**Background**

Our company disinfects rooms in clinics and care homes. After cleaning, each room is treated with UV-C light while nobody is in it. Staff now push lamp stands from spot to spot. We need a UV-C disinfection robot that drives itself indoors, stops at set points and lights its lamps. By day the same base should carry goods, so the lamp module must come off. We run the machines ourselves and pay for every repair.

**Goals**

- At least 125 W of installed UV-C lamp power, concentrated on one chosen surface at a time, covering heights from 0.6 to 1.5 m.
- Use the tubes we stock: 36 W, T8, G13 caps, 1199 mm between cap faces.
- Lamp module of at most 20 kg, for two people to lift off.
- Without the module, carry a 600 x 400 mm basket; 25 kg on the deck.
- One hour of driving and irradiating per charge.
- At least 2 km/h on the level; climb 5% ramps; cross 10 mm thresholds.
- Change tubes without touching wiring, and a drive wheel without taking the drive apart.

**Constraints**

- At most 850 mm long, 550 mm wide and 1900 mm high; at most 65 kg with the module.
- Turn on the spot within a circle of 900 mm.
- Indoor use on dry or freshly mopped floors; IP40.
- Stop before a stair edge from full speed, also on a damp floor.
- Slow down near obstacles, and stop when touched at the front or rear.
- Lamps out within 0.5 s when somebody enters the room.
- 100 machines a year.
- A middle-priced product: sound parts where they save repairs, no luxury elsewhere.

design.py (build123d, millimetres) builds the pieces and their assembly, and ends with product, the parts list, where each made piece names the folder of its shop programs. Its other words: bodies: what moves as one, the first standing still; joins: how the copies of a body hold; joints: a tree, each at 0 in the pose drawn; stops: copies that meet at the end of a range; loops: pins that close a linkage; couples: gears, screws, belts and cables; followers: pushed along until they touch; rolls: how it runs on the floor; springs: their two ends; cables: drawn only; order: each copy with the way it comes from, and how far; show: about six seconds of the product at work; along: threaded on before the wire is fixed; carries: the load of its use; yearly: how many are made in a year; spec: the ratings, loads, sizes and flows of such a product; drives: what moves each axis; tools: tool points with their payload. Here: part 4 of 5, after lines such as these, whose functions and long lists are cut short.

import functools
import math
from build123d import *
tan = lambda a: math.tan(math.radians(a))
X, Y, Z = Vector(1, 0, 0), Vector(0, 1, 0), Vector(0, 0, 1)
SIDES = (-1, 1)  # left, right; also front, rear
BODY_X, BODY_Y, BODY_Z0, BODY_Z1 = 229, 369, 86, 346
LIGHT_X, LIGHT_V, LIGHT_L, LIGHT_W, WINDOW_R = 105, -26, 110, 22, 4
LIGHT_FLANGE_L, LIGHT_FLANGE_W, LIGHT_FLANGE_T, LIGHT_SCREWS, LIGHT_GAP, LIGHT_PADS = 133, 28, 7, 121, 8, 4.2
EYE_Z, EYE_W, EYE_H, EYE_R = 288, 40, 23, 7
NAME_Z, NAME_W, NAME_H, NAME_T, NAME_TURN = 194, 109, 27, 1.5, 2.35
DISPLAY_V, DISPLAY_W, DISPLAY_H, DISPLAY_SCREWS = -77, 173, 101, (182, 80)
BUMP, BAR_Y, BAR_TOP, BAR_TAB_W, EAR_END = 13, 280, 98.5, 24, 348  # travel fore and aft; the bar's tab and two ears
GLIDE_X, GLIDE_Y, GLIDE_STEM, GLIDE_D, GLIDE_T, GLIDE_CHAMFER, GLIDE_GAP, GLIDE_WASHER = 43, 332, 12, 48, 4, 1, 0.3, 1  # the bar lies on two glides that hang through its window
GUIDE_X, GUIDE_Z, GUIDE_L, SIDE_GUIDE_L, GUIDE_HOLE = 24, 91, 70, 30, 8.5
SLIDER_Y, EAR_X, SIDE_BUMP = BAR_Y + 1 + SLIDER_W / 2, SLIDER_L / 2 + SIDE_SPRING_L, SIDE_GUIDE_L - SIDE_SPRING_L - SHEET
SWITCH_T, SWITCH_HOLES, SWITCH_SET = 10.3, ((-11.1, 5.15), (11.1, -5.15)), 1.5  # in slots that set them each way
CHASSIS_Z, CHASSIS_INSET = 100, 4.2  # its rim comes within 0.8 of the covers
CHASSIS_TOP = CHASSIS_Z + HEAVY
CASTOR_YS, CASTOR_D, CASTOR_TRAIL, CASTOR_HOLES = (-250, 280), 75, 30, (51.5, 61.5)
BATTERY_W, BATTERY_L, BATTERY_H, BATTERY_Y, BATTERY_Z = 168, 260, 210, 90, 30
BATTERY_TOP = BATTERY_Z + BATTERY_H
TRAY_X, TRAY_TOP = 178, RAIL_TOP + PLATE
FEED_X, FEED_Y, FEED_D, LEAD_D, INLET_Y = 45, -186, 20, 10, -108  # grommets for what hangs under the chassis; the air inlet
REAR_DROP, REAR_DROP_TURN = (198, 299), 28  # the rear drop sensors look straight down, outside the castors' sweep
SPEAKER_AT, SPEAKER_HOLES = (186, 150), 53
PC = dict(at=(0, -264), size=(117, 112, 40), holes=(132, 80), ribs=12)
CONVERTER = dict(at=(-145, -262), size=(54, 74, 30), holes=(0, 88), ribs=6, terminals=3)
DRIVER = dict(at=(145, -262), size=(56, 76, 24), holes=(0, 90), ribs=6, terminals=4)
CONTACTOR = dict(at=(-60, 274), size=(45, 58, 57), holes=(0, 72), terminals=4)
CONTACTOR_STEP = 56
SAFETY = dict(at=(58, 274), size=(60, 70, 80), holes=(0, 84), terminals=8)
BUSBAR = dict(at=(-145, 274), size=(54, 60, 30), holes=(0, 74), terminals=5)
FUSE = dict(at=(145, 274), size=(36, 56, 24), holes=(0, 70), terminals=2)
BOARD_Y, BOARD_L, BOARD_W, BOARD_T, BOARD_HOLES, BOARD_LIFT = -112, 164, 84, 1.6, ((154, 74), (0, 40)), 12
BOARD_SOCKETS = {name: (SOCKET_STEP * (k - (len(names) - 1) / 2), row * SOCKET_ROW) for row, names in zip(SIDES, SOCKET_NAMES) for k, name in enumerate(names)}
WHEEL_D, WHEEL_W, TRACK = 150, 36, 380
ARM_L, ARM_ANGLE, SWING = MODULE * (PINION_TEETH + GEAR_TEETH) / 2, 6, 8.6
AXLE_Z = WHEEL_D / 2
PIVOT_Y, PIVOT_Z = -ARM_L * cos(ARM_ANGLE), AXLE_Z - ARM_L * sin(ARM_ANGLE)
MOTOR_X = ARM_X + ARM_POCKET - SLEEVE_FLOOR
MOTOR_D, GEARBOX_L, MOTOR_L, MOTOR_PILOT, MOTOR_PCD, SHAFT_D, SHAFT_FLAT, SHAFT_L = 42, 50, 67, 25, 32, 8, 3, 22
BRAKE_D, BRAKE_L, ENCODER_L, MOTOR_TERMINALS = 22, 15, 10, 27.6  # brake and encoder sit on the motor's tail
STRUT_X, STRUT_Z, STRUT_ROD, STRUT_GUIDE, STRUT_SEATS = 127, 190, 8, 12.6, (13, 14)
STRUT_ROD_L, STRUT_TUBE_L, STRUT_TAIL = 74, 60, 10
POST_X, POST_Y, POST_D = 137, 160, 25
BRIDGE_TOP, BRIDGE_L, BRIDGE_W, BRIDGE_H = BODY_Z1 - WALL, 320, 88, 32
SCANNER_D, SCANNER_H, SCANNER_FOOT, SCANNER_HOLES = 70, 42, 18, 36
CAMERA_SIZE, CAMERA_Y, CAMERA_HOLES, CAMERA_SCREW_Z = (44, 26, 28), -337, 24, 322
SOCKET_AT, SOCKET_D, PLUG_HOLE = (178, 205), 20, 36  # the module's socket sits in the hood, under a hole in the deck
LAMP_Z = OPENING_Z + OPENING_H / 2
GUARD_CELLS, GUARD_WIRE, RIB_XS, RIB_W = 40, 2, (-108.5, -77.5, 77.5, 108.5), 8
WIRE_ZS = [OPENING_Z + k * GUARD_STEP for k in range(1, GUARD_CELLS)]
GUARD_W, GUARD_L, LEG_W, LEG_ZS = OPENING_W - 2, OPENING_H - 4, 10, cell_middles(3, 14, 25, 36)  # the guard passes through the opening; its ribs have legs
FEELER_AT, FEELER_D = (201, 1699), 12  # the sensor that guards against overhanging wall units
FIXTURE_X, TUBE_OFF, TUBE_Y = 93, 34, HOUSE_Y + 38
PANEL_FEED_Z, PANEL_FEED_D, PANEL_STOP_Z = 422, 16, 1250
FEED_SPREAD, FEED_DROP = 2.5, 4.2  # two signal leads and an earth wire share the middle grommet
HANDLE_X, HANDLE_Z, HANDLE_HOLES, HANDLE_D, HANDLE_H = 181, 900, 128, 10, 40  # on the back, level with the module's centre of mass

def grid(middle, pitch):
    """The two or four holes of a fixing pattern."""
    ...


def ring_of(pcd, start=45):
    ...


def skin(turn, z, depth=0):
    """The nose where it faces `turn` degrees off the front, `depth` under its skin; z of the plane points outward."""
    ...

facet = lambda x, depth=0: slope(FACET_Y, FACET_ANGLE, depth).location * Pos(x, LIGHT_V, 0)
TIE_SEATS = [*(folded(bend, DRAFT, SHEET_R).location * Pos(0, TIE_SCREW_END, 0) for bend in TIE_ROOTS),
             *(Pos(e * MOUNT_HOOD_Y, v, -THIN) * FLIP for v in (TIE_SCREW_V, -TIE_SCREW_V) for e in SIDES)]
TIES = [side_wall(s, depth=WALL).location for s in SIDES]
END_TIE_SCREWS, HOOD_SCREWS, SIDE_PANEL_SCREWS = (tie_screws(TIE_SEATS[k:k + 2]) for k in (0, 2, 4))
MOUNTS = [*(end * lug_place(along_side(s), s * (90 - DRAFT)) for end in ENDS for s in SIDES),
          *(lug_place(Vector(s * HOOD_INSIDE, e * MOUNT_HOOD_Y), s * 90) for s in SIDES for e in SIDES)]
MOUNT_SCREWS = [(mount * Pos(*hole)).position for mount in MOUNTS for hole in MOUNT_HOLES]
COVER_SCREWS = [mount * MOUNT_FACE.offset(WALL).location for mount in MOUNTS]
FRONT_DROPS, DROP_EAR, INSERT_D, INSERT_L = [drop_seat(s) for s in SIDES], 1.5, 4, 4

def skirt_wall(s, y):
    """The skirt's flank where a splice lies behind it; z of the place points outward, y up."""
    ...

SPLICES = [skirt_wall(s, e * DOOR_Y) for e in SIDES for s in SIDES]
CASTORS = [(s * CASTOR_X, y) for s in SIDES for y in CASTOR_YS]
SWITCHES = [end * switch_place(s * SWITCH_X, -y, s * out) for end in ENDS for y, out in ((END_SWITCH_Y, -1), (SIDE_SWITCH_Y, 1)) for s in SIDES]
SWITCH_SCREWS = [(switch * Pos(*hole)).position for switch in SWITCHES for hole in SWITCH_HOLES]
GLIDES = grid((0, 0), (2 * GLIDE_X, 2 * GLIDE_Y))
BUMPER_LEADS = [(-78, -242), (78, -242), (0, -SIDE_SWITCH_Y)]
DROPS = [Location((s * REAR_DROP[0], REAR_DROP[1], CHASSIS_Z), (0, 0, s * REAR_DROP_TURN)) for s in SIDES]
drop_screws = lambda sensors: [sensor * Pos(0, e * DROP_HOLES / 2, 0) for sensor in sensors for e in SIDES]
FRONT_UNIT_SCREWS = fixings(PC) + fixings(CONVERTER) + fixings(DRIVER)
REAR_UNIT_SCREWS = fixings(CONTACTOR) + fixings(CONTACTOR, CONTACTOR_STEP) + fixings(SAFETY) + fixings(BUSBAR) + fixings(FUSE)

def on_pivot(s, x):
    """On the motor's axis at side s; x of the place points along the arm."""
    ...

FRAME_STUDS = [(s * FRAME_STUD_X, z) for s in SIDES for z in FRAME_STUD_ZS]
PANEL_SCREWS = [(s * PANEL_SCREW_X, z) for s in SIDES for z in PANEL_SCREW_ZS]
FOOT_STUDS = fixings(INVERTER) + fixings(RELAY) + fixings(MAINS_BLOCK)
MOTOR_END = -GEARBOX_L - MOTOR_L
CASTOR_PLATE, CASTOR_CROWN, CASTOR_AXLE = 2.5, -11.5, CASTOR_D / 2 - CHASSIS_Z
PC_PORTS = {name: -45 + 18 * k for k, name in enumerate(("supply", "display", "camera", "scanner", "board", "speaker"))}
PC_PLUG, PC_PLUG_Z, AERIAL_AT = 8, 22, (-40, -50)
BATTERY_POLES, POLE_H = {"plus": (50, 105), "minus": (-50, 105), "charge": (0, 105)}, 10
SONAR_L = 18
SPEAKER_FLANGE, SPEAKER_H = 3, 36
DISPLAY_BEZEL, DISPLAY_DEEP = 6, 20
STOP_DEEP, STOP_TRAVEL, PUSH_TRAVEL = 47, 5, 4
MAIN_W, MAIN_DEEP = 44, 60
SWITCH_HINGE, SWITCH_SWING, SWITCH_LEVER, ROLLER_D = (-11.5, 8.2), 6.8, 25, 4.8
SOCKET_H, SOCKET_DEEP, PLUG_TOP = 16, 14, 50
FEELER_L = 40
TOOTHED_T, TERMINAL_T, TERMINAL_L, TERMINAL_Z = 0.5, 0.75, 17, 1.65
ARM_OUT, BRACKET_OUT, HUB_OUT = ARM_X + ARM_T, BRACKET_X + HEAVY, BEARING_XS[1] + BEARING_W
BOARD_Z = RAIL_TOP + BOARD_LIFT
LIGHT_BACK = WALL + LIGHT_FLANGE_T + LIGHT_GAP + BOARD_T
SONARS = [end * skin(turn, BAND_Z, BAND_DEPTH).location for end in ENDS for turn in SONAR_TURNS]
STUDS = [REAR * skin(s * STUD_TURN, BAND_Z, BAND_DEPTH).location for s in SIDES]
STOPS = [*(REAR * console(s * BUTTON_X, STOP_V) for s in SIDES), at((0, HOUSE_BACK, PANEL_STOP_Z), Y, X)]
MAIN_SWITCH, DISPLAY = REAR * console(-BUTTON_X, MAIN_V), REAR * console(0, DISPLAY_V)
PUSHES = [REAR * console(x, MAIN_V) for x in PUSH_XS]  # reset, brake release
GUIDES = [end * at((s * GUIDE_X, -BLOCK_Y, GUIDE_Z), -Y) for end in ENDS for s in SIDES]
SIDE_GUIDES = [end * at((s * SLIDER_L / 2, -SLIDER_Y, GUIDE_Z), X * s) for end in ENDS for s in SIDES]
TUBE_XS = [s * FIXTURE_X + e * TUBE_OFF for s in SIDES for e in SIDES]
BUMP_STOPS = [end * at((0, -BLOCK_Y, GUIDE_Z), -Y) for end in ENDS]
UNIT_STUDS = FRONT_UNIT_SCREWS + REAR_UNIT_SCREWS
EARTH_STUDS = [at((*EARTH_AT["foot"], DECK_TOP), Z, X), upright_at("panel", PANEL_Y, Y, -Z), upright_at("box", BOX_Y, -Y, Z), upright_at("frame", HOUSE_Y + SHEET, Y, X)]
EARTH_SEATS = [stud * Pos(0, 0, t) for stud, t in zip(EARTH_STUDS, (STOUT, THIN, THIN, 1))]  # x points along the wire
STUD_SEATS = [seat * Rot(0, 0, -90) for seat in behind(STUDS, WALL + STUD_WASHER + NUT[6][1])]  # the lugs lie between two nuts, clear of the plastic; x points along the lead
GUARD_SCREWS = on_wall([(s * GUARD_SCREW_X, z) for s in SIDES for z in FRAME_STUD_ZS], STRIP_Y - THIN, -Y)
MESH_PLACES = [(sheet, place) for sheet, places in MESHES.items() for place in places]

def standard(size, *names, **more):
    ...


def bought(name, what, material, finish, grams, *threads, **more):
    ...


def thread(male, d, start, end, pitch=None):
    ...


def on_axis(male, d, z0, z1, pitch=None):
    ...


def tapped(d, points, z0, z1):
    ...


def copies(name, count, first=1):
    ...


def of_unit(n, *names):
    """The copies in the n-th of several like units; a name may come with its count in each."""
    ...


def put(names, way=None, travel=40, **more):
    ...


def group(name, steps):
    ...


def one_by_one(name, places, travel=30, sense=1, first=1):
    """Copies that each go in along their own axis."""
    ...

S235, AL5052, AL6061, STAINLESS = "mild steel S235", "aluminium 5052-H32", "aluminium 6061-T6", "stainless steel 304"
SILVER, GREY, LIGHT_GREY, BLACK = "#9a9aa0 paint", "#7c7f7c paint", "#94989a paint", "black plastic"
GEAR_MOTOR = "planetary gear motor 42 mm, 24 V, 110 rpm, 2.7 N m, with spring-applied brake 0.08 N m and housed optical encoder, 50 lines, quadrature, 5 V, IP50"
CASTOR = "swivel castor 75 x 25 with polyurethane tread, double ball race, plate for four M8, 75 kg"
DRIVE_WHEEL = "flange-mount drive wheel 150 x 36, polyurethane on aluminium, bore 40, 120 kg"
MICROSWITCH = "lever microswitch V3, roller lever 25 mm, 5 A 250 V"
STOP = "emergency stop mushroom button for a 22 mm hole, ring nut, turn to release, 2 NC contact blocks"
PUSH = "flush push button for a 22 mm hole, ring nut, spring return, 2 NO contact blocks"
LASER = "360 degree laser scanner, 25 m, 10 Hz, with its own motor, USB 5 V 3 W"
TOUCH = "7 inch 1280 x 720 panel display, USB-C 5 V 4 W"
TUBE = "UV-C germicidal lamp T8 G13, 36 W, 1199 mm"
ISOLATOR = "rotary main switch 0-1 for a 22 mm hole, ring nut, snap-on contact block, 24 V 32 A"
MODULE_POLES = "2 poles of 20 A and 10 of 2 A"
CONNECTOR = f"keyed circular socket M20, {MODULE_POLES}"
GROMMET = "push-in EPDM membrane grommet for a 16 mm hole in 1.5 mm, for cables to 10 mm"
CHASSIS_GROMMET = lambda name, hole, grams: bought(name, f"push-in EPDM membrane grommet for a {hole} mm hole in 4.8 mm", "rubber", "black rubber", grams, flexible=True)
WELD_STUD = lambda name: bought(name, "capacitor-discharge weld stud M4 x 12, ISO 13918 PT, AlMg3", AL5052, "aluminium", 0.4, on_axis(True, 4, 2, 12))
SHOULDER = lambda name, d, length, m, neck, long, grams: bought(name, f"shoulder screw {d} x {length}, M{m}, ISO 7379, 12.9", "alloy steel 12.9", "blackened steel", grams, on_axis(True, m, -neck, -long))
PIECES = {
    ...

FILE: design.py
    **standard("ISO7380 M3x20", "Gear cover screw"), **standard("ISO7380 M4x10", "Locator screw"), **standard("ISO7380 M4x40", "Glide screw"),
    **standard("ISO7380 M4x8", "Box screw", "Panel screw", "Tie screw", finish="stainless steel"), **standard("ISO7380 M4x8", "Guard screw", "Splice screw", "Door screw", "Wheel box screw", finish="blackened steel"), **standard("ISO7380 M4x16", "Gear screw"),
    **standard("ISO7380 M4x12", "Skirt screw", "Cover screw", "Cover block screw", "Camera bracket screw", finish="stainless steel"),
    **standard("ISO7380 M5x12", "Housing screw", "Handle screw"), **standard("ISO7380 M5x14", "Wheel screw", "Block screw"),
    **standard("ISO7380 M6x12", "Strap screw", "Tray screw", "Lock screw", finish="stainless steel"),
    **standard("ISO7380 M6x16", "Rail screw", "Cradle screw", "Bracket screw", "Axle screw", "Cheek screw", finish="stainless steel"), **standard("ISO4762 M6x25", "Bumper stop"),
    **standard("ISO7380 M8x20", "Outer castor bolt", "Pillar screw"), **standard("ISO7380 M8x45", "Inner castor bolt"),
    **standard("ISO4762 M3x20", "Switch screw"), **standard("ISO10642 M8x60", "Deck screw"), **standard("ISO10642 M4x14", "Motor screw"), **standard("ISO4026 M4x8", "Set screw"),
    **standard("TAPPING 4.2x9.5", "Lid screw", "Batten screw", "Reflector screw"), **standard("TAPPING 4.2x13", "Holder screw"),
    **standard("ISO10511 M3", "Nameplate nut", "Switch nut"), **standard("ISO10511 M4", "Skirt nut", "Glide nut", "Unit nut", "Camera bracket nut", "Frame nut", "Ballast nut", "Foot nut", "Earth nut"),
    **standard("ISO7040 M6", "Cheek nut", "Charging stud nut"), **standard("ISO4032 M6", "Strut nut", "Bumper stop nut", "Charging stud back nut"), **standard("ISO7040 M8", "Castor nut"),
    **standard("STUD M4x12", "Unit stud", "Ballast stud", "Foot stud", "Earth stud"), **standard("CLINCH M4", "Box nut", "Tie nut"), **standard("STANDOFF M6x12", "Lock standoff"), **standard("STANDOFF M3x12", "Board standoff"),
    **standard("BEARING 6002", "Bearing inner ring", "Bearing outer ring"), **standard("GLAND M16", "Gland"),
    **SHOULDER("Strut pin", 8, 25, 6, 2.6, 11, 17), **SHOULDER("Bumper guide", 8, GUIDE_L, 6, 2.6, 11, 35), **SHOULDER("Side guide", 8, SIDE_GUIDE_L, 6, 2.6, 11, 19),
    **bought("Axle washer", "large or penny washer ISO7093 M6, 18 x 1.6, zinc steel", "zinc steel", "zinc steel", 3),
    **bought("Glide washer", "large or penny washer ISO7093 M4, 12 x 1, zinc steel", "zinc steel", "zinc steel", 0.8),
    **bought("Charging stud washer", "large or penny washer ISO7093 M6, 18 x 1.6, zinc steel", "zinc steel", "zinc steel", 3),
    **bought("Outer shim", "shim ring DIN 988 50 x 62 x 1", "spring steel", "steel", 8), **bought("Inner shim", "shim ring DIN 988 50 x 62 x 1", "spring steel", "steel", 8),
    **bought("Sleeve circlip", "shaft circlip DIN 471 50 x 2, groove 47 x 2.15", "spring steel", "blackened spring steel", 10),
    **bought("Hub circlip", "bore circlip DIN 472 32 x 1.2, groove 33.7 x 1.3", "spring steel", "blackened spring steel", 2.3),
    **bought("Pivot bush", "wrapped composite bush 50 x 55 x 40", "mild steel strip with sintered bronze and PTFE lining", "tin-plated steel", 124),
    **WELD_STUD("Frame stud"), **WELD_STUD("Earth weld stud"), **bought("Earth washer", "serrated lock washer DIN 6798 A M4, 8 x 0.5, pressed flat", "spring steel", "zinc steel", 0.1),
    **bought("Battery pad", "self-adhesive EPDM foam strip 40 x 6", "foam", "black rubber", 5),
    **bought("Light spacer", "spacer sleeve 3.2 x 6 x 8, nylon", "pa6", "white plastic", 0.2),
    **bought("Lock knob", "knurled thumb screw M6 x 12, with collar, head 24 x 15", "stainless steel 303", "stainless steel", 28, on_axis(True, 6, 0, -12)),
    **CHASSIS_GROMMET("Left drive grommet", FEED_D, 1.7), **CHASSIS_GROMMET("Right drive grommet", FEED_D, 1.7),
    **CHASSIS_GROMMET("Bumper grommet", LEAD_D, 0.7), **CHASSIS_GROMMET("Twin bumper grommet", LEAD_D, 0.7),
    **bought("Vent mesh", "woven stainless mesh, openings 0.8, cut to 136 x 68", STAINLESS, "stainless steel", 7),
    **bought("Handle", "bow handle 10 x 40, holes 128 apart, tapped M5, 1000 N", "aluminium", "black anodised aluminium", 38, *tapped(5, grid((0, 0), (0, HANDLE_HOLES)), 0, 12)),
    **bought("Lamp grommet", GROMMET, "rubber", "black rubber", 1.5, flexible=True), **bought("Signal grommet", GROMMET, "rubber", "black rubber", 1.5, flexible=True),
    **bought("Box gasket", "self-adhesive closed-cell EPDM foam strip 15 x 3, cut to 433", "foam", "black rubber", 3),
    **bought("Gland nut", "thin panel nut M16x1.5, hexagon 19, 4 thick, brass", "brass", "nickel", 4, on_axis(False, 16, 0, 4, 1.5)),

    **bought("Gearbox", GEAR_MOTOR, "steel and zinc", "steel", 350, *tapped(4, ring_of(MOTOR_PCD), 0, -8)),
    **bought("Motor", GEAR_MOTOR, "zinc steel", "grey zinc steel", 340), **bought("Motor brake", GEAR_MOTOR, "steel", "blackened steel", 36), **bought("Motor shaft", GEAR_MOTOR, "steel C45", "steel", 12),
    **bought("Wheel", DRIVE_WHEEL, "aluminium", "aluminium", 330), **bought("Tyre", DRIVE_WHEEL, "rubber", "black rubber", 215),
    **bought("Motor encoder", GEAR_MOTOR, "pbt", BLACK, 7), **bought("Felt ring", "self-adhesive wool felt ring 65.6 x 78 x 3, oiled", "felt", "grey felt", 1.5),
    **bought("Castor plate", CASTOR, "zinc steel", "zinc steel", 153), **bought("Castor fork", CASTOR, "zinc steel", "zinc steel", 194), **bought("Castor wheel", CASTOR, "rubber", "black rubber", 87),
    **bought("Bumper switch", MICROSWITCH, "pbt", BLACK, 6.1), **bought("Switch lever", MICROSWITCH, STAINLESS, "stainless steel", 0.84),
    **bought("Drop sensor", "infrared distance sensor 4 to 30 cm, 5 V", "abs", BLACK, 4), **bought("Front drop sensor", "infrared distance sensor 10 to 80 cm, 5 V", "abs", BLACK, 4),
    **bought("Sonar", "snap-in ultrasonic sensor 40 kHz, 18.5 mm, for panels of 2 to 4, bus type, 5 V", "pbt", "silver plastic", 9),
    **bought("Speaker", "voice loudspeaker with a square flange of 66, 8 ohm, 5 W", "zinc steel", "zinc steel", 138),
    **bought("Battery", "lithium iron phosphate battery pack 24 V 54 Ah with BMS protection, thermistor and a charge port that is fused at 15 A and dead without the dock", "abs", "#283a58 plastic", 11000),
    **bought("Mini PC", "fanless mini PC 117 x 112, 19 V 25 W, with Wi-Fi, Bluetooth and audio amplifier", "aluminium", "black anodised aluminium", 620, thread(True, 6, (*AERIAL_AT, 40), (*AERIAL_AT, 47), 0.7)),
    **bought("Aerial", "Wi-Fi stub aerial, screw-on", "abs", BLACK, 8, on_axis(False, 6, 0, 7, 0.7)),
    **bought("Converter", "DC-DC converter 24 V to 19 V 3 A", "aluminium", "aluminium", 190),
    **bought("Motor driver", "dual DC motor driver 24 V 2 x 12 A with current limit", "aluminium", "#b02820 paint", 110),
    **bought("Contactor", "mini contactor, coil 24 V DC with suppressor diode, 20 A DC, mirror contact", "pa6", "light grey plastic", 220),
    **bought("Safety relay", "configurable safety relay 24 V DC, 14 inputs to IEC 61131-2, 2 safe outputs, 1 safe relay contact, 3 status outputs 24 V PNP", "pa6", "yellow plastic", 260),
    **bought("Distribution block", "two-pole distribution block 50 A with blade fuses 5, 5, 15 and 15 A", "pa6", "blue plastic", 110),
    **bought("Fuse holder", "two-way fuse holder with a MIDI fuse 30 A 32 V and a blade fuse 1 A", "pa6", BLACK, 55),
    **bought("Scanner", LASER, "abs", BLACK, 120, *tapped(3, grid((0, 0), (SCANNER_HOLES, SCANNER_HOLES)), 0, 8)), **bought("Scanner head", LASER, "abs", BLACK, 70),
    **bought("Camera", "720p webcam, USB 5 V", "abs", BLACK, 40, *tapped(3, grid((0, 0), (CAMERA_HOLES, 0)), CAMERA_SIZE[2] / 2, CAMERA_SIZE[2] / 2 - 7)),
    **bought("Display", TOUCH, "abs", BLACK, 300, *tapped(3, grid((0, 0), DISPLAY_SCREWS), 0, 5.2)), **bought("Screen", TOUCH, "glass", "#14202c plastic", 50),
    **bought("Stop button", STOP, "pa6", "yellow plastic", 14, on_axis(True, 22, -13, -0.5, 1.5)), **bought("Stop head", STOP, "pa6", "red plastic", 14),
    **bought("Stop contacts", STOP, "pa6", "grey plastic", 28), **bought("Stop ring", STOP, "pa6", "grey plastic", 4, on_axis(False, 22, 0, 6, 1.5)),
    **bought("Push button", PUSH, "pa6", BLACK, 14, on_axis(True, 22, -13, -0.5, 1.5)), **bought("Push head", PUSH, "pa6", "blue plastic", 2),
    **bought("Push contacts", PUSH, "pa6", "grey plastic", 28), **bought("Push ring", PUSH, "pa6", "grey plastic", 4, on_axis(False, 22, 0, 6, 1.5)),
    **bought("Main switch knob", ISOLATOR, "pa6", BLACK, 8), **bought("Main switch contacts", ISOLATOR, "pa6", "grey plastic", 90),
    **bought("Main switch", ISOLATOR, "pa6", BLACK, 14, on_axis(True, 22, -13, -0.5, 1.5)), **bought("Main switch ring", ISOLATOR, "pa6", "grey plastic", 4, on_axis(False, 22, 0, 6, 1.5)),
    **bought("Module socket", CONNECTOR, "zinc", "nickel", 35, on_axis(True, SOCKET_D, -SOCKET_DEEP, 0, 1.5), on_axis(True, 24, 6, SOCKET_H, 1)),
    **bought("Socket nut", "thin panel nut M20x1.5, hexagon 24, 4 thick, brass", "brass", "nickel", 6, on_axis(False, SOCKET_D, 0, 4, 1.5)),
    **bought("Module plug", f"keyed circular plug with coupling nut, {MODULE_POLES}", "pa6", BLACK, 45, on_axis(False, 24, 6, SOCKET_H, 1)),
    **bought("Overhang sensor", "diffuse optical proximity sensor M12, 24 V, NPN", "brass", "nickel", 25, on_axis(True, FEELER_D, -FEELER_L + 1, 0, 1)),
    **bought("Overhang sensor nut", "thin panel nut M12x1, hexagon 14, 3 thick, brass", "brass", "nickel", 1.4, on_axis(False, FEELER_D, 0, 3, 1)),
    **bought("Tube", TUBE, "glass", "#dfe2dc glass", 170), **bought("Tube cap", TUBE, "aluminium", "aluminium", 8),
    **bought("Lampholder", "G13 twist-lock lampholder with spring clip contacts, UV-stable, 250 V 2 A", "pbt", "white plastic", 9),
    **bought("Ballast", "electronic ballast 2 x 36 W T8, 230 V", "zinc steel", "white paint", 230),
    **bought("Inverter", "sine inverter 24 V to 230 V 300 W with fan, output fuse and earth terminal", "aluminium", "#2868b0 paint", 1200),
    **bought("Lamp relay", "power relay module, coil 24 V with diode, 30 A DC, 100 A inrush, mirror contact, with fuse 10 A", "pa6", BLACK, 90),
    **bought("Mains terminals", "covered terminal block with plug-in rows, 6 poles, 450 V 16 A", "pa6", "white plastic", 35),
    **bought("Earth terminal", "insulated ring terminal M4 for 1.5 mm2", "copper, tinned", "tin", 0.6),
    **bought("Charging lug", "insulated ring terminal M6 for 4 mm2", "copper, tinned", "tin", 1.8),
}

UNITS = ((1, "left", -1), (2, "right", 1))
CASTOR_NAMES = ("front left", "rear left", "front right", "rear right")
SKIRT_PARTS = of_unit(1, ("Skirt", 2), ("Skirt door", 2), ("Skirt splice", 4), ("Splice screw", 8), ("Door screw", 8), ("Bumper bar", 2), ("Skirt screw", 4), ("Skirt nut", 4))
BODIES, JOINS, JOINTS = {"frame": [], "skirt": SKIRT_PARTS, "scanner head": ["Scanner head-1"], "main knob": ["Main switch knob-1"]}, [], []


def joint(name, kind, on, moves, point, axis, **more):
    JOINTS.append({"name": name, "type": kind, "on": on, "moves": moves, "at": list(point), "axis": list(axis), **more})


for n, side, s in UNITS:
    BODIES[f"{side} arm"] = of_unit(n, "Swing arm", "Motor sleeve", "Outer shim", "Inner shim", "Sleeve circlip", "Gearbox", "Motor", "Motor brake", "Motor encoder", ("Motor screw", 4), "Axle", "Stop pin",
                                    ("Bearing inner ring", 2), "Bearing spacer", "Axle washer", "Axle screw", "Gear plate", ("Gear plate screw", 2), "Gear cover", "Felt ring", ("Gear cover screw", 3))
    BODIES[f"{side} pinion"] = of_unit(n, "Motor shaft", "Pinion", "Set screw")
    BODIES[f"{side} wheel"] = of_unit(n, "Hub", "Wheel gear", ("Gear screw", 4), "Gear ring", ("Bearing outer ring", 2), "Hub circlip", "Wheel", "Tyre", ("Wheel screw", 4))
    BODIES[f"{side} strut rod"] = of_unit(n, "Strut rod")
    BODIES[f"{side} strut tube"] = of_unit(n, "Strut tube")
    joint(f"{side} swing", "hinge", "frame", f"{side} arm", (s * BRACKET_OUT, PIVOT_Y, PIVOT_Z), X, range=[-SWING, SWING])
    joint(f"{side} wheel", "hinge", f"{side} arm", f"{side} wheel", (s * TRACK / 2, 0, AXLE_Z), X)
    joint(f"{side} motor", "hinge", f"{side} arm", f"{side} pinion", (s * MOTOR_X, PIVOT_Y, PIVOT_Z), X)
    joint(f"{side} strut eye", "hinge", f"{side} arm", f"{side} strut rod", (s * STRUT_X, 0, AXLE_Z), X)
    joint(f"{side} strut", "slide", f"{side} strut rod", f"{side} strut tube", (s * STRUT_X, 0, AXLE_Z + STRUT_ROD_L), Z)
    JOINS += [[f"Pivot bush-{n}", f"Pivot housing-{n}", "press"], *[[outer, f"Hub-{n}", "press"] for outer in of_unit(n, ("Bearing outer ring", 2))],
              [f"Sleeve circlip-{n}", f"Motor sleeve-{n}", "snap"], [f"Hub circlip-{n}", f"Hub-{n}", "snap"], [f"Felt ring-{n}", f"Gear cover-{n}", "glue"]]
for n, (name, (x, y)) in enumerate(zip(CASTOR_NAMES, CASTORS), 1):
    BODIES[f"{name} fork"], BODIES[f"{name} castor wheel"] = [f"Castor fork-{n}"], [f"Castor wheel-{n}"]
    joint(f"{name} swivel", "hinge", "frame", f"{name} fork", (x, y, CHASSIS_Z + CASTOR_CROWN), Z)
    joint(f"{name} castor", "hinge", f"{name} fork", f"{name} castor wheel", (x, y + CASTOR_TRAIL, CASTOR_D / 2), X)
for n, (end, name) in enumerate((("front", "bumper"), ("rear", "rear bumper")), 1):
    BODIES[f"{end} slider"] = of_unit(n, "Bumper slider", ("Side guide", 2))
    joint(name, "slide", "frame", f"{end} slider", (0, SIDES[n - 1] * SLIDER_Y, GUIDE_Z), Y, range=[-BUMP, BUMP])
joint("bumper side", "slide", "front slider", "skirt", (0, -SLIDER_Y, GUIDE_Z), X, range=[-SIDE_BUMP, SIDE_BUMP])
joint("scanner", "hinge", "frame", "scanner head", (0, -POST_Y, BRIDGE_TOP + SCANNER_FOOT), Z)
joint("main switch", "hinge", "frame", "main knob", MAIN_SWITCH.position, Plane(MAIN_SWITCH).z_dir, range=[0, 90])
for n, switch in enumerate(SWITCHES, 1):
    BODIES[f"switch lever {n}"] = [f"Switch lever-{n}"]
    joint(f"bumper switch {n}", "hinge", "frame", f"switch lever {n}", (switch * Pos(*SWITCH_HINGE, SWITCH_T / 2)).position, -Plane(switch).z_dir, range=[0, SWITCH_SWING])
for n, stop in enumerate(STOPS, 1):
    BODIES[f"stop head {n}"] = [f"Stop head-{n}"]
    joint(f"stop button {n}", "slide", "frame", f"stop head {n}", stop.position, -Plane(stop).z_dir, range=[0, STOP_TRAVEL])
for n, (name, push) in enumerate(zip(("reset", "brake release"), PUSHES), 1):
    BODIES[f"{name} head"] = [f"Push head-{n}"]
    joint(name, "slide", "frame", f"{name} head", push.position, -Plane(push).z_dir, range=[0, PUSH_TRAVEL])

CROSS_WIRES, RIBS = copies("Cross wire", len(WIRE_ZS)), copies("Guard rib", len(RIB_XS))
JOINS += [[wire, strip, "weld"] for wire in CROSS_WIRES for strip in copies("Guard strip", 2)]  # TIG tacks
JOINS += [[wire, rib, "weld"] for wire in CROSS_WIRES[1::4] for rib in RIBS]  # TIG tacks
JOINS += [[stud, "Front frame-1", "weld"] for stud in [*copies("Frame stud", len(FRAME_STUDS)), "Earth weld stud-1"]]  # stud welds, which leave no mark on the front
JOINS += [["Screen-1", "Display-1", "glue"]]  # bonded by the display's maker
JOINS += [[lug, cover, "glue"] for n, cover in enumerate(("Front cover-1", "Rear cover-1"), 1) for lug in of_unit(n, ("Cover lug", 2))]  # solvent cement
JOINS += [["Battery pad-1", "Battery strap-1", "glue"], ["Box gasket-1", "Foot-1", "glue"], ["Box gasket-2", "Foot-1", "glue"], ["Box gasket-3", "Box cover-1", "glue"]]  # self-adhesive
JOINS += [[side, "Box cover-1", "weld"] for side in copies("Box side", 2)]  # TIG, a corner seam with 5356 filler, ground flush
JOINS += [[f"Vent mesh-{k}", sheet, "glue"] for k, (sheet, _) in enumerate(MESH_PLACES, 1)]  # a bead round its rim
JOINS += [[f"Lock collar-{k}", f"Lock standoff-{k}", "glue"] for k in range(1, 5)]  # retaining compound; the screw clamps it against the cheek
JOINS += [[insert, "Drop holder-1", "press"] for insert in copies("Drop insert", 4)]  # heat-set
JOINS += [[window, "Front cover-1", "glue"] for window in ("Light window-1", "Light window-2", "Camera window-1")]
JOINS += [[sensor, cover, "snap"] for n, cover in enumerate(("Front cover-1", "Rear cover-1"), 1) for sensor in of_unit(n, ("Sonar", 3))]
CLINCHED = {"Front tray-1": copies("Board standoff", 6) + copies("Unit stud", len(FRONT_UNIT_SCREWS)), "Rear tray-1": copies("Unit stud", len(REAR_UNIT_SCREWS), len(FRONT_UNIT_SCREWS) + 1),
            "Foot-1": [*copies("Foot stud", len(FOOT_STUDS)), "Earth stud-1", *copies("Lock standoff", 4)], "Rear panel-1": [*copies("Ballast stud", 4), "Earth stud-2"],
            "Box cover-1": ["Earth stud-3"], **{f"Box side-{n}": of_unit(n, ("Box nut", 2)) for n in (1, 2)}, **{f"Side tie-{n}": of_unit(n, ("Tie nut", len(TIE_SEATS))) for n in (1, 2)}}

JOINS += [[part, sheet, "press"] for sheet, parts in CLINCHED.items() for part in parts]  # self-clinching; their ribs and undercuts are left out
JOINS += [[part, sheet, "snap"] for name, count, sheet in (("Left drive grommet", 1, "Chassis-1"), ("Right drive grommet", 1, "Chassis-1"), ("Bumper grommet", 4, "Chassis-1"), ("Twin bumper grommet", 2, "Chassis-1"), ("Lamp grommet", 2, "Rear panel-1"), ("Signal grommet", 1, "Rear panel-1"))
          for part in copies(name, count)]
JOINS += [[f"Push contacts-{n}", f"Push button-{n}", "snap"] for n in range(1, len(PUSHES) + 1)]
JOINS += [[f"Stop contacts-{n}", f"Stop button-{n}", "snap"] for n in range(1, len(STOPS) + 1)] + [["Main switch contacts-1", "Main switch-1", "snap"]]
JOINS += [[f"Tube cap-{n}", f"Lampholder-{n}", "clamp"] for n in range(1, 9)]  # a quarter turn locks the pins between the holder's spring contacts, which are left out


def drive_unit_steps(n, side, s):
    out, across, one = X * s, Plane(on_pivot(s, 0)).y_dir, lambda *names: of_unit(n, *names)
    inner, outer = ([f"Bearing inner ring-{k}", f"Bearing outer ring-{k}"] for k in (2 * n - 1, 2 * n))
    return [
        group(f"{side} hub", [put(one("Hub")), put(inner, out, 50), put(one("Bearing spacer"), out), put(outer, out, 30), put(one("Hub circlip"), out, 20),
                              put(one("Wheel gear"), -out, 20), put(one("Gear ring"), -out, 10), put(one(("Gear screw", 4)), -out, 25)]),
        group(f"{side} arm", [put(one("Swing arm")), put(one("Motor sleeve"), -out, 20), put(one("Gearbox", "Motor", "Motor brake", "Motor encoder", "Motor shaft"), -out, 90), put(one(("Motor screw", 4)), out, 25),
                              put(one("Gear plate"), out, 25), put(one(("Gear plate screw", 2)), out, 15), put(one("Pinion"), out, 25), put(one("Set screw"), across, 40),
                              put(one("Axle"), out, 25), put(one("Stop pin"), -out, 25), put(one("Strut rod"), -out, 40), put(one("Outer shim"), -out, 150)]),
        group(f"{side} gear cover", [put(one("Gear cover")), put(one("Felt ring"), out, 10)]),
        group(f"{side} drive", [put(one("Drive bracket")), put(one("Pivot housing"), out, 30), put(one(("Housing screw", 4)), -out, 25), put(one("Pivot bush"), out, 50),
                                put(f"@{side} arm", out, 150), put(one("Inner shim"), -out, 110), put(one("Sleeve circlip"), -out, 110), put(one("Strut spring"), Z, 130), put(one("Strut tube"), Z, 90),
                                put(f"@{side} hub", out, 60), put(one("Axle washer"), out, 15), put(one("Axle screw"), out, 25), put(f"@{side} gear cover", out, 60), put(one(("Gear cover screw", 3)), out, 25)]),
        put(f"@{side} drive", -Z, 220), put(one(("Bracket screw", 3)), out, 25), put(one("Strut pin"), out, 45), put(one("Strut nut"), -out, 15),
        put(f"{side.title()} wheel box-1", Z, 120), put(one(("Wheel box screw", 4)), Z, 15),
    ]


def skirt_steps(n, end):
    one = lambda *names: of_unit(n, *names)
    splices = [step for k in (2 * n - 1, 2 * n) for out in [Plane(SPLICES[k - 1]).z_dir] for step in (put(f"Skirt splice-{k}", -out, 20), put(of_unit(k, ("Splice screw", 2)), out, 15))]
    return [group(f"{end} skirt", [put(one("Skirt")), *splices, put(one("Bumper bar"), -Z, 90), put(one(("Skirt screw", 2)), Z, 15), put(one(("Skirt nut", 2)), -Z, 15),
                                   put(one("Bumper slider"), Z, 25), put(one(("Side spring", 2)), Z, 25), *one_by_one("Side guide", SIDE_GUIDES[2 * n - 2:2 * n], 45, first=2 * n - 1)]),
            put(f"@{end} skirt", path=[[0, SIDES[n - 1] * 4, 0], [0, 0, -110]]), put(one(("Bumper spring", 2)), -Z, 80), *one_by_one("Bumper guide", GUIDES[2 * n - 2:2 * n], 85, first=2 * n - 1)]


def wheel_steps(n, side, s):
    """The wheel goes on as it is changed: through the open side, before door and panel."""
    return [put(of_unit(n, "Wheel", "Tyre"), X * s, 80), put(of_unit(n, ("Wheel screw", 4)), X * s, 45),
            put(f"Skirt door-{n}", X * s, 30), put(of_unit(n, ("Door screw", 4)), Plane(skirt_wall(s, 0)).z_dir, 15)]


def button_steps(kind, places, n):
    out = Plane(places[n - 1]).z_dir
    return [put([f"{kind} button-{n}", f"{kind} head-{n}"], out, 25), put(f"{kind} ring-{n}", -out, 20), put(f"{kind} contacts-{n}", -out, 20)]


def mesh_steps(of):
    return [put(f"Vent mesh-{k}", Plane(place).z_dir, 10) for k, (sheet, place) in enumerate(MESH_PLACES, 1) if sheet == of]


def tie_steps(n, side, s):
    nuts = one_by_one("Tie nut", [TIES[n - 1] * seat for seat in TIE_SEATS], 10, first=len(TIE_SEATS) * (n - 1) + 1)
    return [group(f"{side} tie", [put(f"Side tie-{n}"), *nuts]), put(f"@{side} tie", X * -s, 20)]


def earth_steps(n):
    out = Plane(EARTH_STUDS[n - 1]).z_dir
    return [put(f"Earth {part}-{n}", out, 15) for part in ("washer", "terminal", "nut")]


def tube_step(n):
    return put([f"Tube-{n}", *of_unit(n, ("Tube cap", 2))], -Y, 80, turn={"at": [TUBE_XS[n - 1], TUBE_Y, LAMP_Z], "axis": [0, 0, 1], "angle": 90})


FACET_OUT, CONSOLE_OUT = Plane(facet(0)).z_dir, Plane(DISPLAY).z_dir
# The screws of the drive units and the struts' nuts go in with medium thread-locker.
ORDER = [
    put("Chassis-1"), put(["Left drive grommet-1", "Right drive grommet-1", *copies("Bumper grommet", 4), *copies("Twin bumper grommet", 2)], Z, 15), *mesh_steps("Chassis-1"),
    put(copies("Rail", 2), Z), put(copies("Rail screw", 2), -Z, 25), put("Battery cradle-1", -Z), put(copies("Cradle screw", 6), -Z, 25),
    *[put(of_unit(n, "Castor plate", "Castor fork", "Castor wheel"), -Z) for n in range(1, 5)],
    put(copies("Inner castor bolt", 8), Z, 55), put(copies("Outer castor bolt", 8), Z, 30),
    *[put([f"Castor nut-{k}" for k in range(1, 17) if (k - 1) // 2 % 2 == outer], path=[[0, 0, -15], [s * 15, 0, 0], [0, 0, -90]]) for outer, s in enumerate(SIDES)],
    *[step for unit in UNITS for step in drive_unit_steps(*unit)],
    put(copies("Bumper block", 2), -Z), put(copies("Block screw", 4), Z, 25), *one_by_one("Bumper stop nut", BUMP_STOPS, 10), *one_by_one("Bumper stop", BUMP_STOPS),
    put(copies("Cover block", len(MOUNTS)), Z, 15), put(copies("Cover block screw", len(MOUNT_SCREWS)), -Z, 20),
    *[put(of_unit(n, "Bumper switch", "Switch lever"), -Z) for n in range(1, len(SWITCHES) + 1)], put(copies("Switch screw", len(SWITCH_SCREWS)), -Z, 25), put(copies("Switch nut", len(SWITCH_SCREWS)), Z, 15),
    put(copies("Drop sensor", 2), -Z, 20), put(copies("Drop sensor screw", 4), -Z, 20), put("Speaker-1", Z), put(copies("Speaker screw", 4), Z),
    *[step for unit in ((1, "front"), (2, "rear")) for step in skirt_steps(*unit)],
    *[put(copies(name, len(GLIDES)), -Z, 45) for name in ("Bumper glide", "Glide washer", "Glide screw")], put(copies("Glide nut", len(GLIDES)), Z, 15),
    group("front tray", [put("Front tray-1"), put(CLINCHED["Front tray-1"], -Z, 20)]), put("@front tray", Z),
    group("rear tray", [put("Rear tray-1"), put(CLINCHED["Rear tray-1"], -Z, 20)]), put("@rear tray", Z), put(copies("Tray screw", 6), Z, 20),
    put(["Mini PC-1", "Converter-1", "Motor driver-1", *copies("Contactor", 2), "Safety relay-1", "Distribution block-1", "Fuse holder-1"], Z),
    put(copies("Unit nut", len(UNIT_STUDS)), Z, 90), put("Aerial-1", Z, 15),
    put("Power board-1", Z), put(copies("Board screw", 6), Z, 15),
    put("Battery-1", Z, 200), group("strap", [put("Battery strap-1"), put("Battery pad-1", -Z, 130)]), put("@strap", Z, 130), put(copies("Strap screw", 2), Z, 130),
    put(copies("Pillar", 4), Z), put(copies("Pillar screw", 4), -Z, 90),
    group("sensor bridge", [put("Bridge-1"), put(["Scanner-1", "Scanner head-1"], Z), put(copies("Scanner screw", 4), -Z), put("Camera bracket-1", -Y), put(copies("Camera bracket screw", 2), -Y, 20),
                            put(copies("Camera bracket nut", 2), Y, 12), put("Camera-1", -Z), put(copies("Camera screw", 2), Z, 15)]),
    put("@sensor bridge", Z), put("Bridge-2", Z), put(copies("Post", 4), Z, 20),
    group("hood", [put("Hood-1"), put("Module socket-1", Z, 25), put("Socket nut-1", -Z, 20), *[step for unit in UNITS for step in tie_steps(*unit)], *one_by_one("Tie screw", HOOD_SCREWS, 15)]), put("@hood", Z, 120),
    group("drop sensors", [put("Drop holder-1"), *one_by_one("Drop insert", drop_screws(FRONT_DROPS), 10), *one_by_one("Front drop sensor", FRONT_DROPS, 15),
                           *one_by_one("Drop sensor screw", drop_screws(FRONT_DROPS), 10, first=5)]),
    group("front cover", [put("Front cover-1"), put("@drop sensors", -skin(0, NAME_Z).z_dir, 40), put(copies("Cover lug", 2), -Z), put(copies("Light window", 2), -FACET_OUT, 12), put("Camera window-1", -Y, 10), put(copies("Light spacer", 4), -FACET_OUT, 10),
                          put(copies("Light board", 2), -FACET_OUT, 10), put(copies("Light screw", 4), -FACET_OUT, 20), put("Nameplate-1", -Y, 10),
                          *one_by_one("Nameplate screw", [skin(s * NAME_TURN, NAME_Z).location for s in SIDES]), *one_by_one("Nameplate nut", [skin(s * NAME_TURN, NAME_Z).location for s in SIDES], 15, -1),
                          *one_by_one("Sonar", SONARS[:3])]),
    put("@front cover", -Y, 160),
    group("rear cover", [put("Rear cover-1"), put(copies("Cover lug", 2, 3), -Z), *one_by_one("Sonar", SONARS[3:], first=4), *one_by_one("Charging stud", STUDS),
                         *[step for name in ("Charging stud washer", "Charging stud back nut", "Charging lug", "Charging stud nut") for step in one_by_one(name, STUDS, 25, -1)],
                         put(["Display-1", "Screen-1"], CONSOLE_OUT), put(copies("Display screw", 4), -CONSOLE_OUT, 25), *button_steps("Stop", STOPS, 1), *button_steps("Stop", STOPS, 2),
                         *button_steps("Push", PUSHES, 1), *button_steps("Push", PUSHES, 2),
                         put(["Main switch-1", "Main switch knob-1"], CONSOLE_OUT, 25), put("Main switch ring-1", -CONSOLE_OUT, 20), put("Main switch contacts-1", -CONSOLE_OUT, 20)]),
    put("@rear cover", Y, 160), *one_by_one("Cover screw", COVER_SCREWS[:4], 15), *one_by_one("Tie screw", END_TIE_SCREWS, 15, first=5),
    put("Deck-1", Z), put(copies("Deck screw", 4), Z, 70), *[step for unit in UNITS for step in wheel_steps(*unit)],
    *[step for n, side, s in UNITS for step in (group(f"{side} panel", [put(f"Side panel-{n}"), *mesh_steps(f"Side panel-{n}")]), put(f"@{side} panel", X * s))],
    *one_by_one("Cover screw", COVER_SCREWS[4:], 15, first=5), *one_by_one("Tie screw", SIDE_PANEL_SCREWS, 15, first=9),

    group("guard", [put(RIBS + copies("Guard strip", 2)), put(CROSS_WIRES, X, GUARD_W)]),
    group("housing", [put("Front frame-1"), put([*copies("Frame stud", len(FRAME_STUDS)), "Earth weld stud-1"], Y, 20), *earth_steps(4),
                      put(["Left upright-1", "Right upright-1"], Y, 120), put("Lid screw-1", -X, 20), put("Lid screw-2", X, 20),
                      put(copies("Guard lug", len(FRAME_STUDS)), Y, 20), put(copies("Frame nut", len(FRAME_STUDS)), Y, 120), put("Overhang sensor-1", -Y, 50), put("Overhang sensor nut-1", Y, 45)]),
    group("lamps", [put("Rear panel-1"), put(copies("Ballast stud", 4), Y, 20), put([*copies("Lamp grommet", 2), "Signal grommet-1"], Y, 15), put("Earth stud-2", -Y, 20), *earth_steps(2), *button_steps("Stop", STOPS, 3),
                    *mesh_steps("Rear panel-1"), put(copies("Handle", 2), Y), put(copies("Handle screw", 4), -Y, 20),
                    put(copies("Ballast", 2), -Y), put(copies("Ballast nut", 4), -Y), put(copies("Batten", 2), -Y, 60), put(copies("Batten screw", 12), Y, 20), put(copies("Reflector", 2), -Y),
                    put(copies("Reflector screw", 8), -Y), put(copies("Lampholder", 8), -Y), put(copies("Holder screw", 8), -Y, 50)]),
    group("module", [put("Foot-1"), put([*copies("Foot stud", len(FOOT_STUDS)), "Earth stud-1"], -Z, 20), *earth_steps(1),
                     put(["Lock standoff-1", "Lock standoff-3"], X, 20), put(["Lock standoff-2", "Lock standoff-4"], -X, 20),
                     put(["Lock collar-1", "Lock collar-3"], -X, 20), put(["Lock collar-2", "Lock collar-4"], X, 20), put(copies("Locator", 4), -Z, 10), put(copies("Locator screw", 4), Z, 15), *mesh_steps("Foot-1"),
                     put(copies("Box gasket", 2), Z, 220), put("@housing", Z, 220), *[put(of_unit(n, (name, 4)), X * s * sense, 20) for n, _, s in UNITS for name, sense in (("Cheek screw", 1), ("Cheek nut", -1))],
                     put("@lamps", path=[[0, 20, 0], [0, 0, 15], [0, 110, 0]]), put(copies("Panel screw", len(PANEL_SCREWS)), Y, 20),
                     put(["Inverter-1", "Lamp relay-1", "Mains terminals-1"], Z, 220), put(copies("Foot nut", len(FOOT_STUDS)), Z, 70),
                     group("box cover", [put("Box cover-1"), put(copies("Box side", 2), -Z, 130), put(copies("Box nut", 2), X, 10), put(copies("Box nut", 2, 3), -X, 10), put("Earth stud-3", Y, 20), *earth_steps(3),
                                         put("Gland-1", Y, 20), put("Gland nut-1", -Y, 15), put("Box gasket-3", -Y, 10), *mesh_steps("Box cover-1")]), put("@box cover", path=[[0, 6, 0], [0, 0, 200]]),
                     put(copies("Box screw", 2), -X, 20), put(copies("Box screw", 2, 3), X, 20)]),
    put("@module", Z, 60), put(["Lock screw-1", "Lock knob-1"], -X, 25), put(["Lock screw-2", "Lock knob-2"], X, 25), put("Module plug-1", Z, 60),
    *[tube_step(n) for n in range(1, 5)], put("@guard", -Y, 80), put(copies("Guard screw", len(GUARD_SCREWS)), -Y, 15),  # last, as when the tubes are wiped or changed
]

# Supply rails
#   24 V battery, 54 Ah with its own protection: 30 A fuse, main switch, distribution block; 6 mm2. The dock charges it at 8 A through the two studs.
#   24 V motors, 15 A fuse: contactor 1, dual driver; 2 x 2.5 mm2. Each motor takes 2.8 A, limited to 6 A; 0.75 mm2.
#   24 V lamps, 15 A fuse: contactor 2, module socket, lamp relay with its 10 A fuse, inverter; 7.5 A, 2 x 2.5 mm2.
#   24 V logic, 5 A fuse: power board and safety relay; 1.3 A.     24 V to 19 V, 5 A fuse: converter, mini PC; 2.2 A.
#   24 V brakes, behind the board's 1 A fuse and apart from the driver: "enable", the safety relay's contact, both coils, the board's switch; 2 x 0.15 A, 0.25 mm2.
#   24 V brake release, 1 A fuse ahead of the main switch: while its button is held, two poles feed the coils through "release", also with the robot switched off.
#   5 V, 1 A, from the power board: encoders, sonars, drop sensors.     5 V USB, from the PC: scanner, camera, display.
#   230 V, 0.7 A, from the inverter, in the module only: mains terminals, two twin ballasts, eight lampholders.
#   Earth: foot, rear panel, box cover and front frame each have a stud and a wire; uprights, guard and battens are screwed to them on faces left bare.
# Drivers and inputs
#   Wheel motors: the dual driver; PWM and direction come from the board's "driver" socket.     The PC: a USB serial lead to "pc".
#   Brakes: "left brake", "right brake". They close when the safety relay drops, at any speed, and when the controller parks.
#   The motors' encoders: "left encoder", "right encoder".     Sonars: two buses of three, "front sonars" and "rear sonars".     Drop sensors: two on "front drops", two on "rear drops".
#   The board's sockets are JST VH for the supply, XH for the other 24 V leads and PH for 5 V and logic; those that take the same plug have the same pin-out.
#   Light bars: "left light", "right light".     Speaker: the PC's amplifier.
#   Lamp relay's coil and mirror contact, and overhang sensor: "module", through the module socket.     The inverter runs its own fan.
#   The module socket's poles: A and B, the inverter's plus and minus; 1 to 5, as "module": 24 V, lamp relay's coil, 0 V, overhang sensor, mirror contact; 6 to 9, both stop channels, out and back; 10 is free.
# The safety relay drops both contactors and the brakes' feed, and closes again only on the reset button. Its three 24 V status outputs reach dividers behind "safety". Its inputs:
#   Stop buttons: two NC channels through all three. Without the module, a blanking plug in the socket, under the deck's floor, closes them.
#   Bumper: a loop of four NC switches at each end, for front or rear, left and right.
#   Person cut-off and watchdog: 24 V pulses from a high-side switch at the board's "enable". They end, and the lamps go out within 0.2 s, if the scanner sees movement within 25 m or the camera a person
#   while the lamps are lit, if either sensor, the PC or the controller falls silent, or if the lamp relay's mirror contact disagrees with its coil.
# The blanking plug, the cable ties and the plugs at the leads' ends, where the rear cover is unplugged, are left out

BEND = 4  # a cable's bend radius, in diameters
RED, DARK, GREY_CORD, WHITE, ORANGE = "red rubber", "black rubber", "grey rubber", "white rubber", "orange rubber"


def cable(d, finish, *corners):
    """A cable that runs straight from corner to corner and rounds each. A corner is a point on the frame, or (body, point)."""
    bodies, points = zip(*[(c[0], Vector(c[1])) if isinstance(c, tuple) and isinstance(c[0], str) else ("frame", Vector(c)) for c in corners])
    ways = [(b - a).normalized() for a, b in zip(points, points[1:])]
    through = [(bodies[0], points[0], ways[0])]
    for body, point, before, after in zip(bodies[1:], points[1:], ways, ways[1:]):
        cut = BEND * d * tan(before.get_angle(after) / 2)
        through += [(body, point - before * cut, before), (body, point + after * cut, after)]
    through.append((bodies[-1], points[-1], ways[-1]))
    through = [a for a, b in zip(through, through[1:]) if (b[1] - a[1]).length > 0.5] + through[-1:]
    return {"d": d, "finish": finish, "through": [[body, [round(v, 2) for v in point], [round(v, 3) for v in way]] for body, point, way in through]}


def over(z, *plan):
    """Corners at height z, above or below each place of `plan`."""
    return [(*tuple(p)[:2], z) for p in plan]


def hop(d, finish, start, end, z, *by):
    """A cable from one upright terminal to another, at height z."""
    return cable(d, finish, start, *over(z, start, *by, end), end)


def terminal(unit, k, row, shift=0, floor=TRAY_TOP):
    """The k-th screw from the left, in a unit's front or rear row."""
    (x, y), (w, l, h), count = unit["at"], unit["size"], unit["terminals"]
    return (x + shift + (k - (count - 1) / 2) * w / count, y + row * (l - 14) / 2, floor + h - 3)


def into(place, depth, d, u=0, v=0):
    """The last corner and the end of a cable that enters a part from behind."""
    return [(place * Pos(u, v, -depth - more)).position for more in (BEND * d + 1, 0)]


def socket(name, shift=0):
    return (BOARD_SOCKETS[name][0] + shift, BOARD_Y + BOARD_SOCKETS[name][1], BOARD_Z + BOARD_T)


def port(name, d, z):
    """From a plug of the PC up to height z."""
    x, y = PC_PORTS[name], PC["at"][1] + PC["size"][1] / 2 + PC_PLUG
    return [(x, y, TRAY_TOP + PC_PLUG_Z), (x, y + BEND * d + 1, TRAY_TOP + PC_PLUG_Z), (x, y + BEND * d + 1, z)]


def pole(name, shift=0):
    return (BATTERY_POLES[name][0] + shift, BATTERY_Y + BATTERY_POLES[name][1], BATTERY_TOP + POLE_H)


FRONT, BACK = SIDES
lane = lambda x, back=228: [(x, -54), (x, back)]  # between the battery and a wheel box
to_module = lambda u, v: (SOCKET_AT[0] + u, SOCKET_AT[1] + v, BODY_Z1 - SOCKET_DEEP)
contact = lambda button, u, v: into(button, STOP_DEEP - 2, 6, u, v)
UNDER_TRAY = CHASSIS_TOP + 14


def power_cables():
    fuse_out, switch_in = terminal(FUSE, 1, BACK), [(MAIN_SWITCH * Pos(0, -MAIN_W / 2 - out, 20 - MAIN_DEEP)).position for out in (36, 0)]
    switch_out, block_in = into(MAIN_SWITCH, MAIN_DEEP, 6)[::-1], terminal(BUSBAR, 0, BACK)
    slack = [*over(182, fuse_out, (192, 270), (192, 210)), (150, 200, 195), *over(switch_in[0].Z, (120, 240))]  # lets the rear cover stand off
    lug = lambda seat: [(seat * Pos(TERMINAL_L + out, 0, TERMINAL_Z)).position for out in (0, 25)]
    return [
        hop(5, RED, pole("plus"), terminal(FUSE, 1, FRONT), 275), cable(5, RED, fuse_out, *slack, *switch_in),
        cable(5, RED, *switch_out, *over(switch_out[1].Z, (0, 262), (-130, 262), block_in), block_in), hop(5, DARK, pole("minus"), terminal(BUSBAR, 0, FRONT), 275),
        *[cable(4, finish, *lug(seat), (100 * s, 322, 215), *over(288, (100 * s, 290), (4 * s, 235), pole("charge", 4 * s)), pole("charge", 4 * s)) for s, finish, seat in zip((1, -1), (RED, DARK), STUD_SEATS)],
        hop(6, DARK, terminal(BUSBAR, 4, BACK), terminal(CONTACTOR, 1, BACK), 215), hop(6, DARK, terminal(BUSBAR, 3, BACK), terminal(CONTACTOR, 1, BACK, CONTACTOR_STEP), 223),
        hop(6, DARK, terminal(CONTACTOR, 1, FRONT), terminal(DRIVER, 0, FRONT), 250.5, (-66, -90), (70, -200)),
        hop(6, DARK, terminal(CONTACTOR, 3, FRONT, CONTACTOR_STEP), to_module(3.5, 0), 266),
        hop(4, DARK, terminal(BUSBAR, 4, FRONT), socket("supply"), 184, *lane(-92, 215)[::-1]), hop(5, DARK, terminal(BUSBAR, 2, FRONT), terminal(CONVERTER, 0, BACK), 216, (-96, 205), (-96, -185)),
        cable(4, DARK, *port("supply", 4, 204), *over(204, terminal(CONVERTER, 2, BACK)), terminal(CONVERTER, 2, BACK)),
    ]


def stop_cables():
    reset, release = PUSHES
    rising = lambda start, z, *by: [start, *over(z, start, *by)]
    return [
        hop(4, DARK, terminal(BUSBAR, 2, BACK), terminal(SAFETY, 0, BACK), 228, (-118, 280)),
        hop(4, GREY_CORD, terminal(SAFETY, 0, FRONT), terminal(CONTACTOR, 0, FRONT, CONTACTOR_STEP), 230, (5, 236)), hop(4, GREY_CORD, terminal(SAFETY, 1, FRONT), terminal(CONTACTOR, 3, FRONT), 238, (5, 232)),
        cable(4, ORANGE, *rising(terminal(SAFETY, 7, BACK), 235), (105, 250, 270), *contact(STOPS[0], 5, -14)),
        cable(4, ORANGE, *contact(STOPS[0], 5, 14)[::-1], *contact(STOPS[1], -5, 14)),
        hop(4, ORANGE, terminal(SAFETY, 5, FRONT), to_module(-3, 3), 296),
        hop(4, GREY_CORD, socket("safety"), terminal(SAFETY, 6, FRONT), 236, *lane(94, 215)), hop(4, GREY_CORD, socket("enable"), terminal(SAFETY, 7, FRONT), 228, *lane(99, 215)),
        *[cable(2, GREY_CORD, *rising(terminal(SAFETY, k, BACK), 222 + 6 * k, (0, 275)), *contact(reset, -5, v)) for k, v in ((1, -14), (2, 14))],
        cable(2, RED, *rising(terminal(FUSE, 0, BACK), 172, (110, 314), (-140, 314), (-185, 300)), (-185, 262, 215), *contact(release, 5, -14)),
        cable(3, GREY_CORD, *rising(socket("release"), 226, *lane(-101, 190)), *contact(release, 5, 14)),
    ]


def drive_cables(n, side, s):
    """Motor, brake and encoder leads hang in a slack bow from the chassis's grommet to the motor's tail, which turns with the arm."""
    arm = lambda x, along, up=0: (f"{side} arm", (on_pivot(s, x) * Pos(along, s * up, 0)).position)
    tail, leads = MOTOR_X + MOTOR_END, []
    for row, finish in ((FRONT, RED), (BACK, DARK)):
        start, feed, z, up = terminal(DRIVER, 2 * n - 1 - (row < 0), BACK), (s * (FEED_X + 5), FEED_Y + 3 * row), 172 + 8 * n + 2 * row, row * MOTOR_TERMINALS / 2
        leads.append(cable(2.4, finish, start, *over(z, start, (100, -212), (feed[0], -212), feed), *over(PIVOT_Z + up, feed, (s * 10.5, -130)), arm(10.5, 0, up), arm(tail - 6, 0, up)))
    for name, d, finish, x, row, z in (("brake", 2.4, WHITE, tail - BRAKE_L / 2, BACK, 165), ("encoder", 3, GREY_CORD, tail - BRAKE_L - ENCODER_L / 2, FRONT, 178)):
        start, feed = socket(f"{side} {name}"), (s * (FEED_X - 3), FEED_Y + 4 * row)
        leads.append(cable(d, finish, start, *over(z, start, feed), *over(PIVOT_Z + 4 * row, feed, (s * x, -130)), arm(x, -BRAKE_D / 2 - 14), arm(x, -BRAKE_D / 2)))
    return leads


def bumper_cables(e):
    """One end's loop: through its four switches in turn, on flag terminals, and back to the safety relay."""
    switches, low = SWITCHES[2 + 2 * e:6 + 2 * e], CHASSIS_Z - 15
    here = lambda z, *plan: [(-e * x, -e * y, z) for x, y in plan]
    tab = lambda n, x, y, z: [point for top in (CHASSIS_Z - SWITCH_T / 2 - 2.4, z) for point in over(top, (switches[n] * Pos(x, y, 0)).position)]
    common, closed = lambda n: tab(n, -9, -13, low), lambda n, z=low: tab(n, 19, 4.5, z)
    left, right, (bx, by) = BUMPER_LEADS
    through = lambda x, y, lower=0: [*here(low, (x, y)), *here(UNDER_TRAY - lower, (x, y))]

    def home(k):
        end = terminal(SAFETY, 2 + k if e == FRONT else 4 - k, e)
        rise, up = (end[0], 232 if e == FRONT else 329), (70 + 3 * k, -51)
        along = [*over(UNDER_TRAY + 3 * k, (3 * k, -215), (3 * k, -160), up), *over(150 + 3 * k, up, *lane(94, rise[1]), rise)] if e == FRONT else over(UNDER_TRAY, rise)
        return [*along, *over(220, rise, end), end]

    wire = lambda *corners: cable(1.6, WHITE, *corners)
    return [wire(*common(0), *through(*left, 3), *home(0)),
            wire(*closed(0, low - 8), *closed(1, low - 8)[::-1]),
            wire(*common(1), *through(*right, 3), *through(bx + 1.5, by, 3)[::-1], *common(3)[::-1]),
            wire(*closed(3), *here(low, (GLIDE_X, 11 - GLIDE_Y), (30, by + 9), (-30, by + 9), (-GLIDE_X, 11 - GLIDE_Y)), *closed(2)[::-1]),
            wire(*common(2), *through(bx - 1.5, by), *home(1))]


def sonar_cables(name, sensors, z, *by):
    """A bus from the board through three sonars."""
    back = lambda sensor, u: into(sensor, SONAR_L, 3, u)
    left = math.copysign(4, sensors[0].position.Y)
    first, links = back(sensors[0], left), [(back(a, -left), back(b, left)) for a, b in zip(sensors, sensors[1:])]
    return [cable(3, GREY_CORD, socket(name), *over(z, socket(name), *by, first[0]), *first), *[cable(3, GREY_CORD, *a[::-1], *over(180, a[0], ((a[0].X + b[0].X) / 2, 1.03 * max(a[0].Y, b[0].Y, key=abs)), b[0]), *b) for a, b in links]]


def drop_cables(n, side, s):
    front, rear, plug = socket("front drops", 2 * s), socket("rear drops", 2 * s), lambda sensor, out=0: (sensor * Pos(0, 0, 6 + out)).position
    return [cable(3, GREY_CORD, front, *over(241 + 2 * s, front, (s * 16, -296)), plug(FRONT_DROPS[n - 1], 13), plug(FRONT_DROPS[n - 1])),
            hop(3, GREY_CORD, rear, plug(DROPS[n - 1]), 160, *lane(s * 100, 195), (s * REAR_DROP[0], 225))]


def signal_cables():
    display_in, speaker_in = into(DISPLAY, DISPLAY_DEEP, 4.5, -PC_PORTS["display"]), (*SPEAKER_AT, CHASSIS_TOP + SPEAKER_H)
    return [
        cable(4.5, DARK, *port("display", 4.5, 257), (PC_PORTS["display"], 230, 257), *display_in), cable(4, DARK, *port("camera", 4, EYE_Z), (PC_PORTS["camera"], CAMERA_Y + CAMERA_SIZE[1] / 2, EYE_Z)),
        cable(4, DARK, *port("scanner", 4, 265), (0, -POST_Y, 300), (0, -POST_Y, BRIDGE_TOP)), cable(4, DARK, *port("board", 4, 200), *over(200, socket("pc")), socket("pc")),
        cable(3, DARK, *port("speaker", 3, 214), *over(214, (POST_X - 22, -150), (POST_X - 12, 100), speaker_in), speaker_in),
        hop(4, GREY_CORD, socket("driver"), terminal(DRIVER, 3, FRONT), 222), hop(4, GREY_CORD, socket("module"), to_module(-3, -3), 204, *lane(100, 190)),
        *[lead for unit in UNITS for lead in drop_cables(*unit)],
        *[cable(1.6, finish, socket(f"{side} light", e), *over(270 - 3 * e, socket(f"{side} light", e)), *into(facet(s * LIGHT_X), LIGHT_BACK, 4, 0, -e * LIGHT_PADS / 2))
          for _, side, s in UNITS for e, finish in zip(SIDES, (RED, DARK))],
        *sonar_cables("front sonars", SONARS[:3], 228), *sonar_cables("rear sonars", SONARS[:2:-1], 170, *lane(-99, 322)),
    ]


def earth_wires(mains):
    foot, panel, box, frame = ([(seat * Pos(TERMINAL_L + out, 0, TOOTHED_T + TERMINAL_Z)).position for out in (16, 0)] for seat in EARTH_SEATS)
    wire, low = lambda *corners: cable(2.5, "yellow rubber", *corners), PANEL_FEED_Z - FEED_DROP
    return [wire(mains(0, BACK), *over(430, mains(0, BACK), (-42, -88)), *over(foot[0].Z, (-60, -88), (-125, foot[0].Y)), foot[1]),
            wire(mains(5, FRONT), *over(436, mains(5, FRONT), panel[0]), panel[1]),
            wire(mains(5, BACK), *over(480, mains(5, BACK), (70, -60), box[0]), box[1]),
            wire(mains(0, FRONT), *over(434, mains(0, FRONT), (-44, -134)), (-30, -150, low), (0, -150, low), (0, frame[0].Y, low), frame[1])]
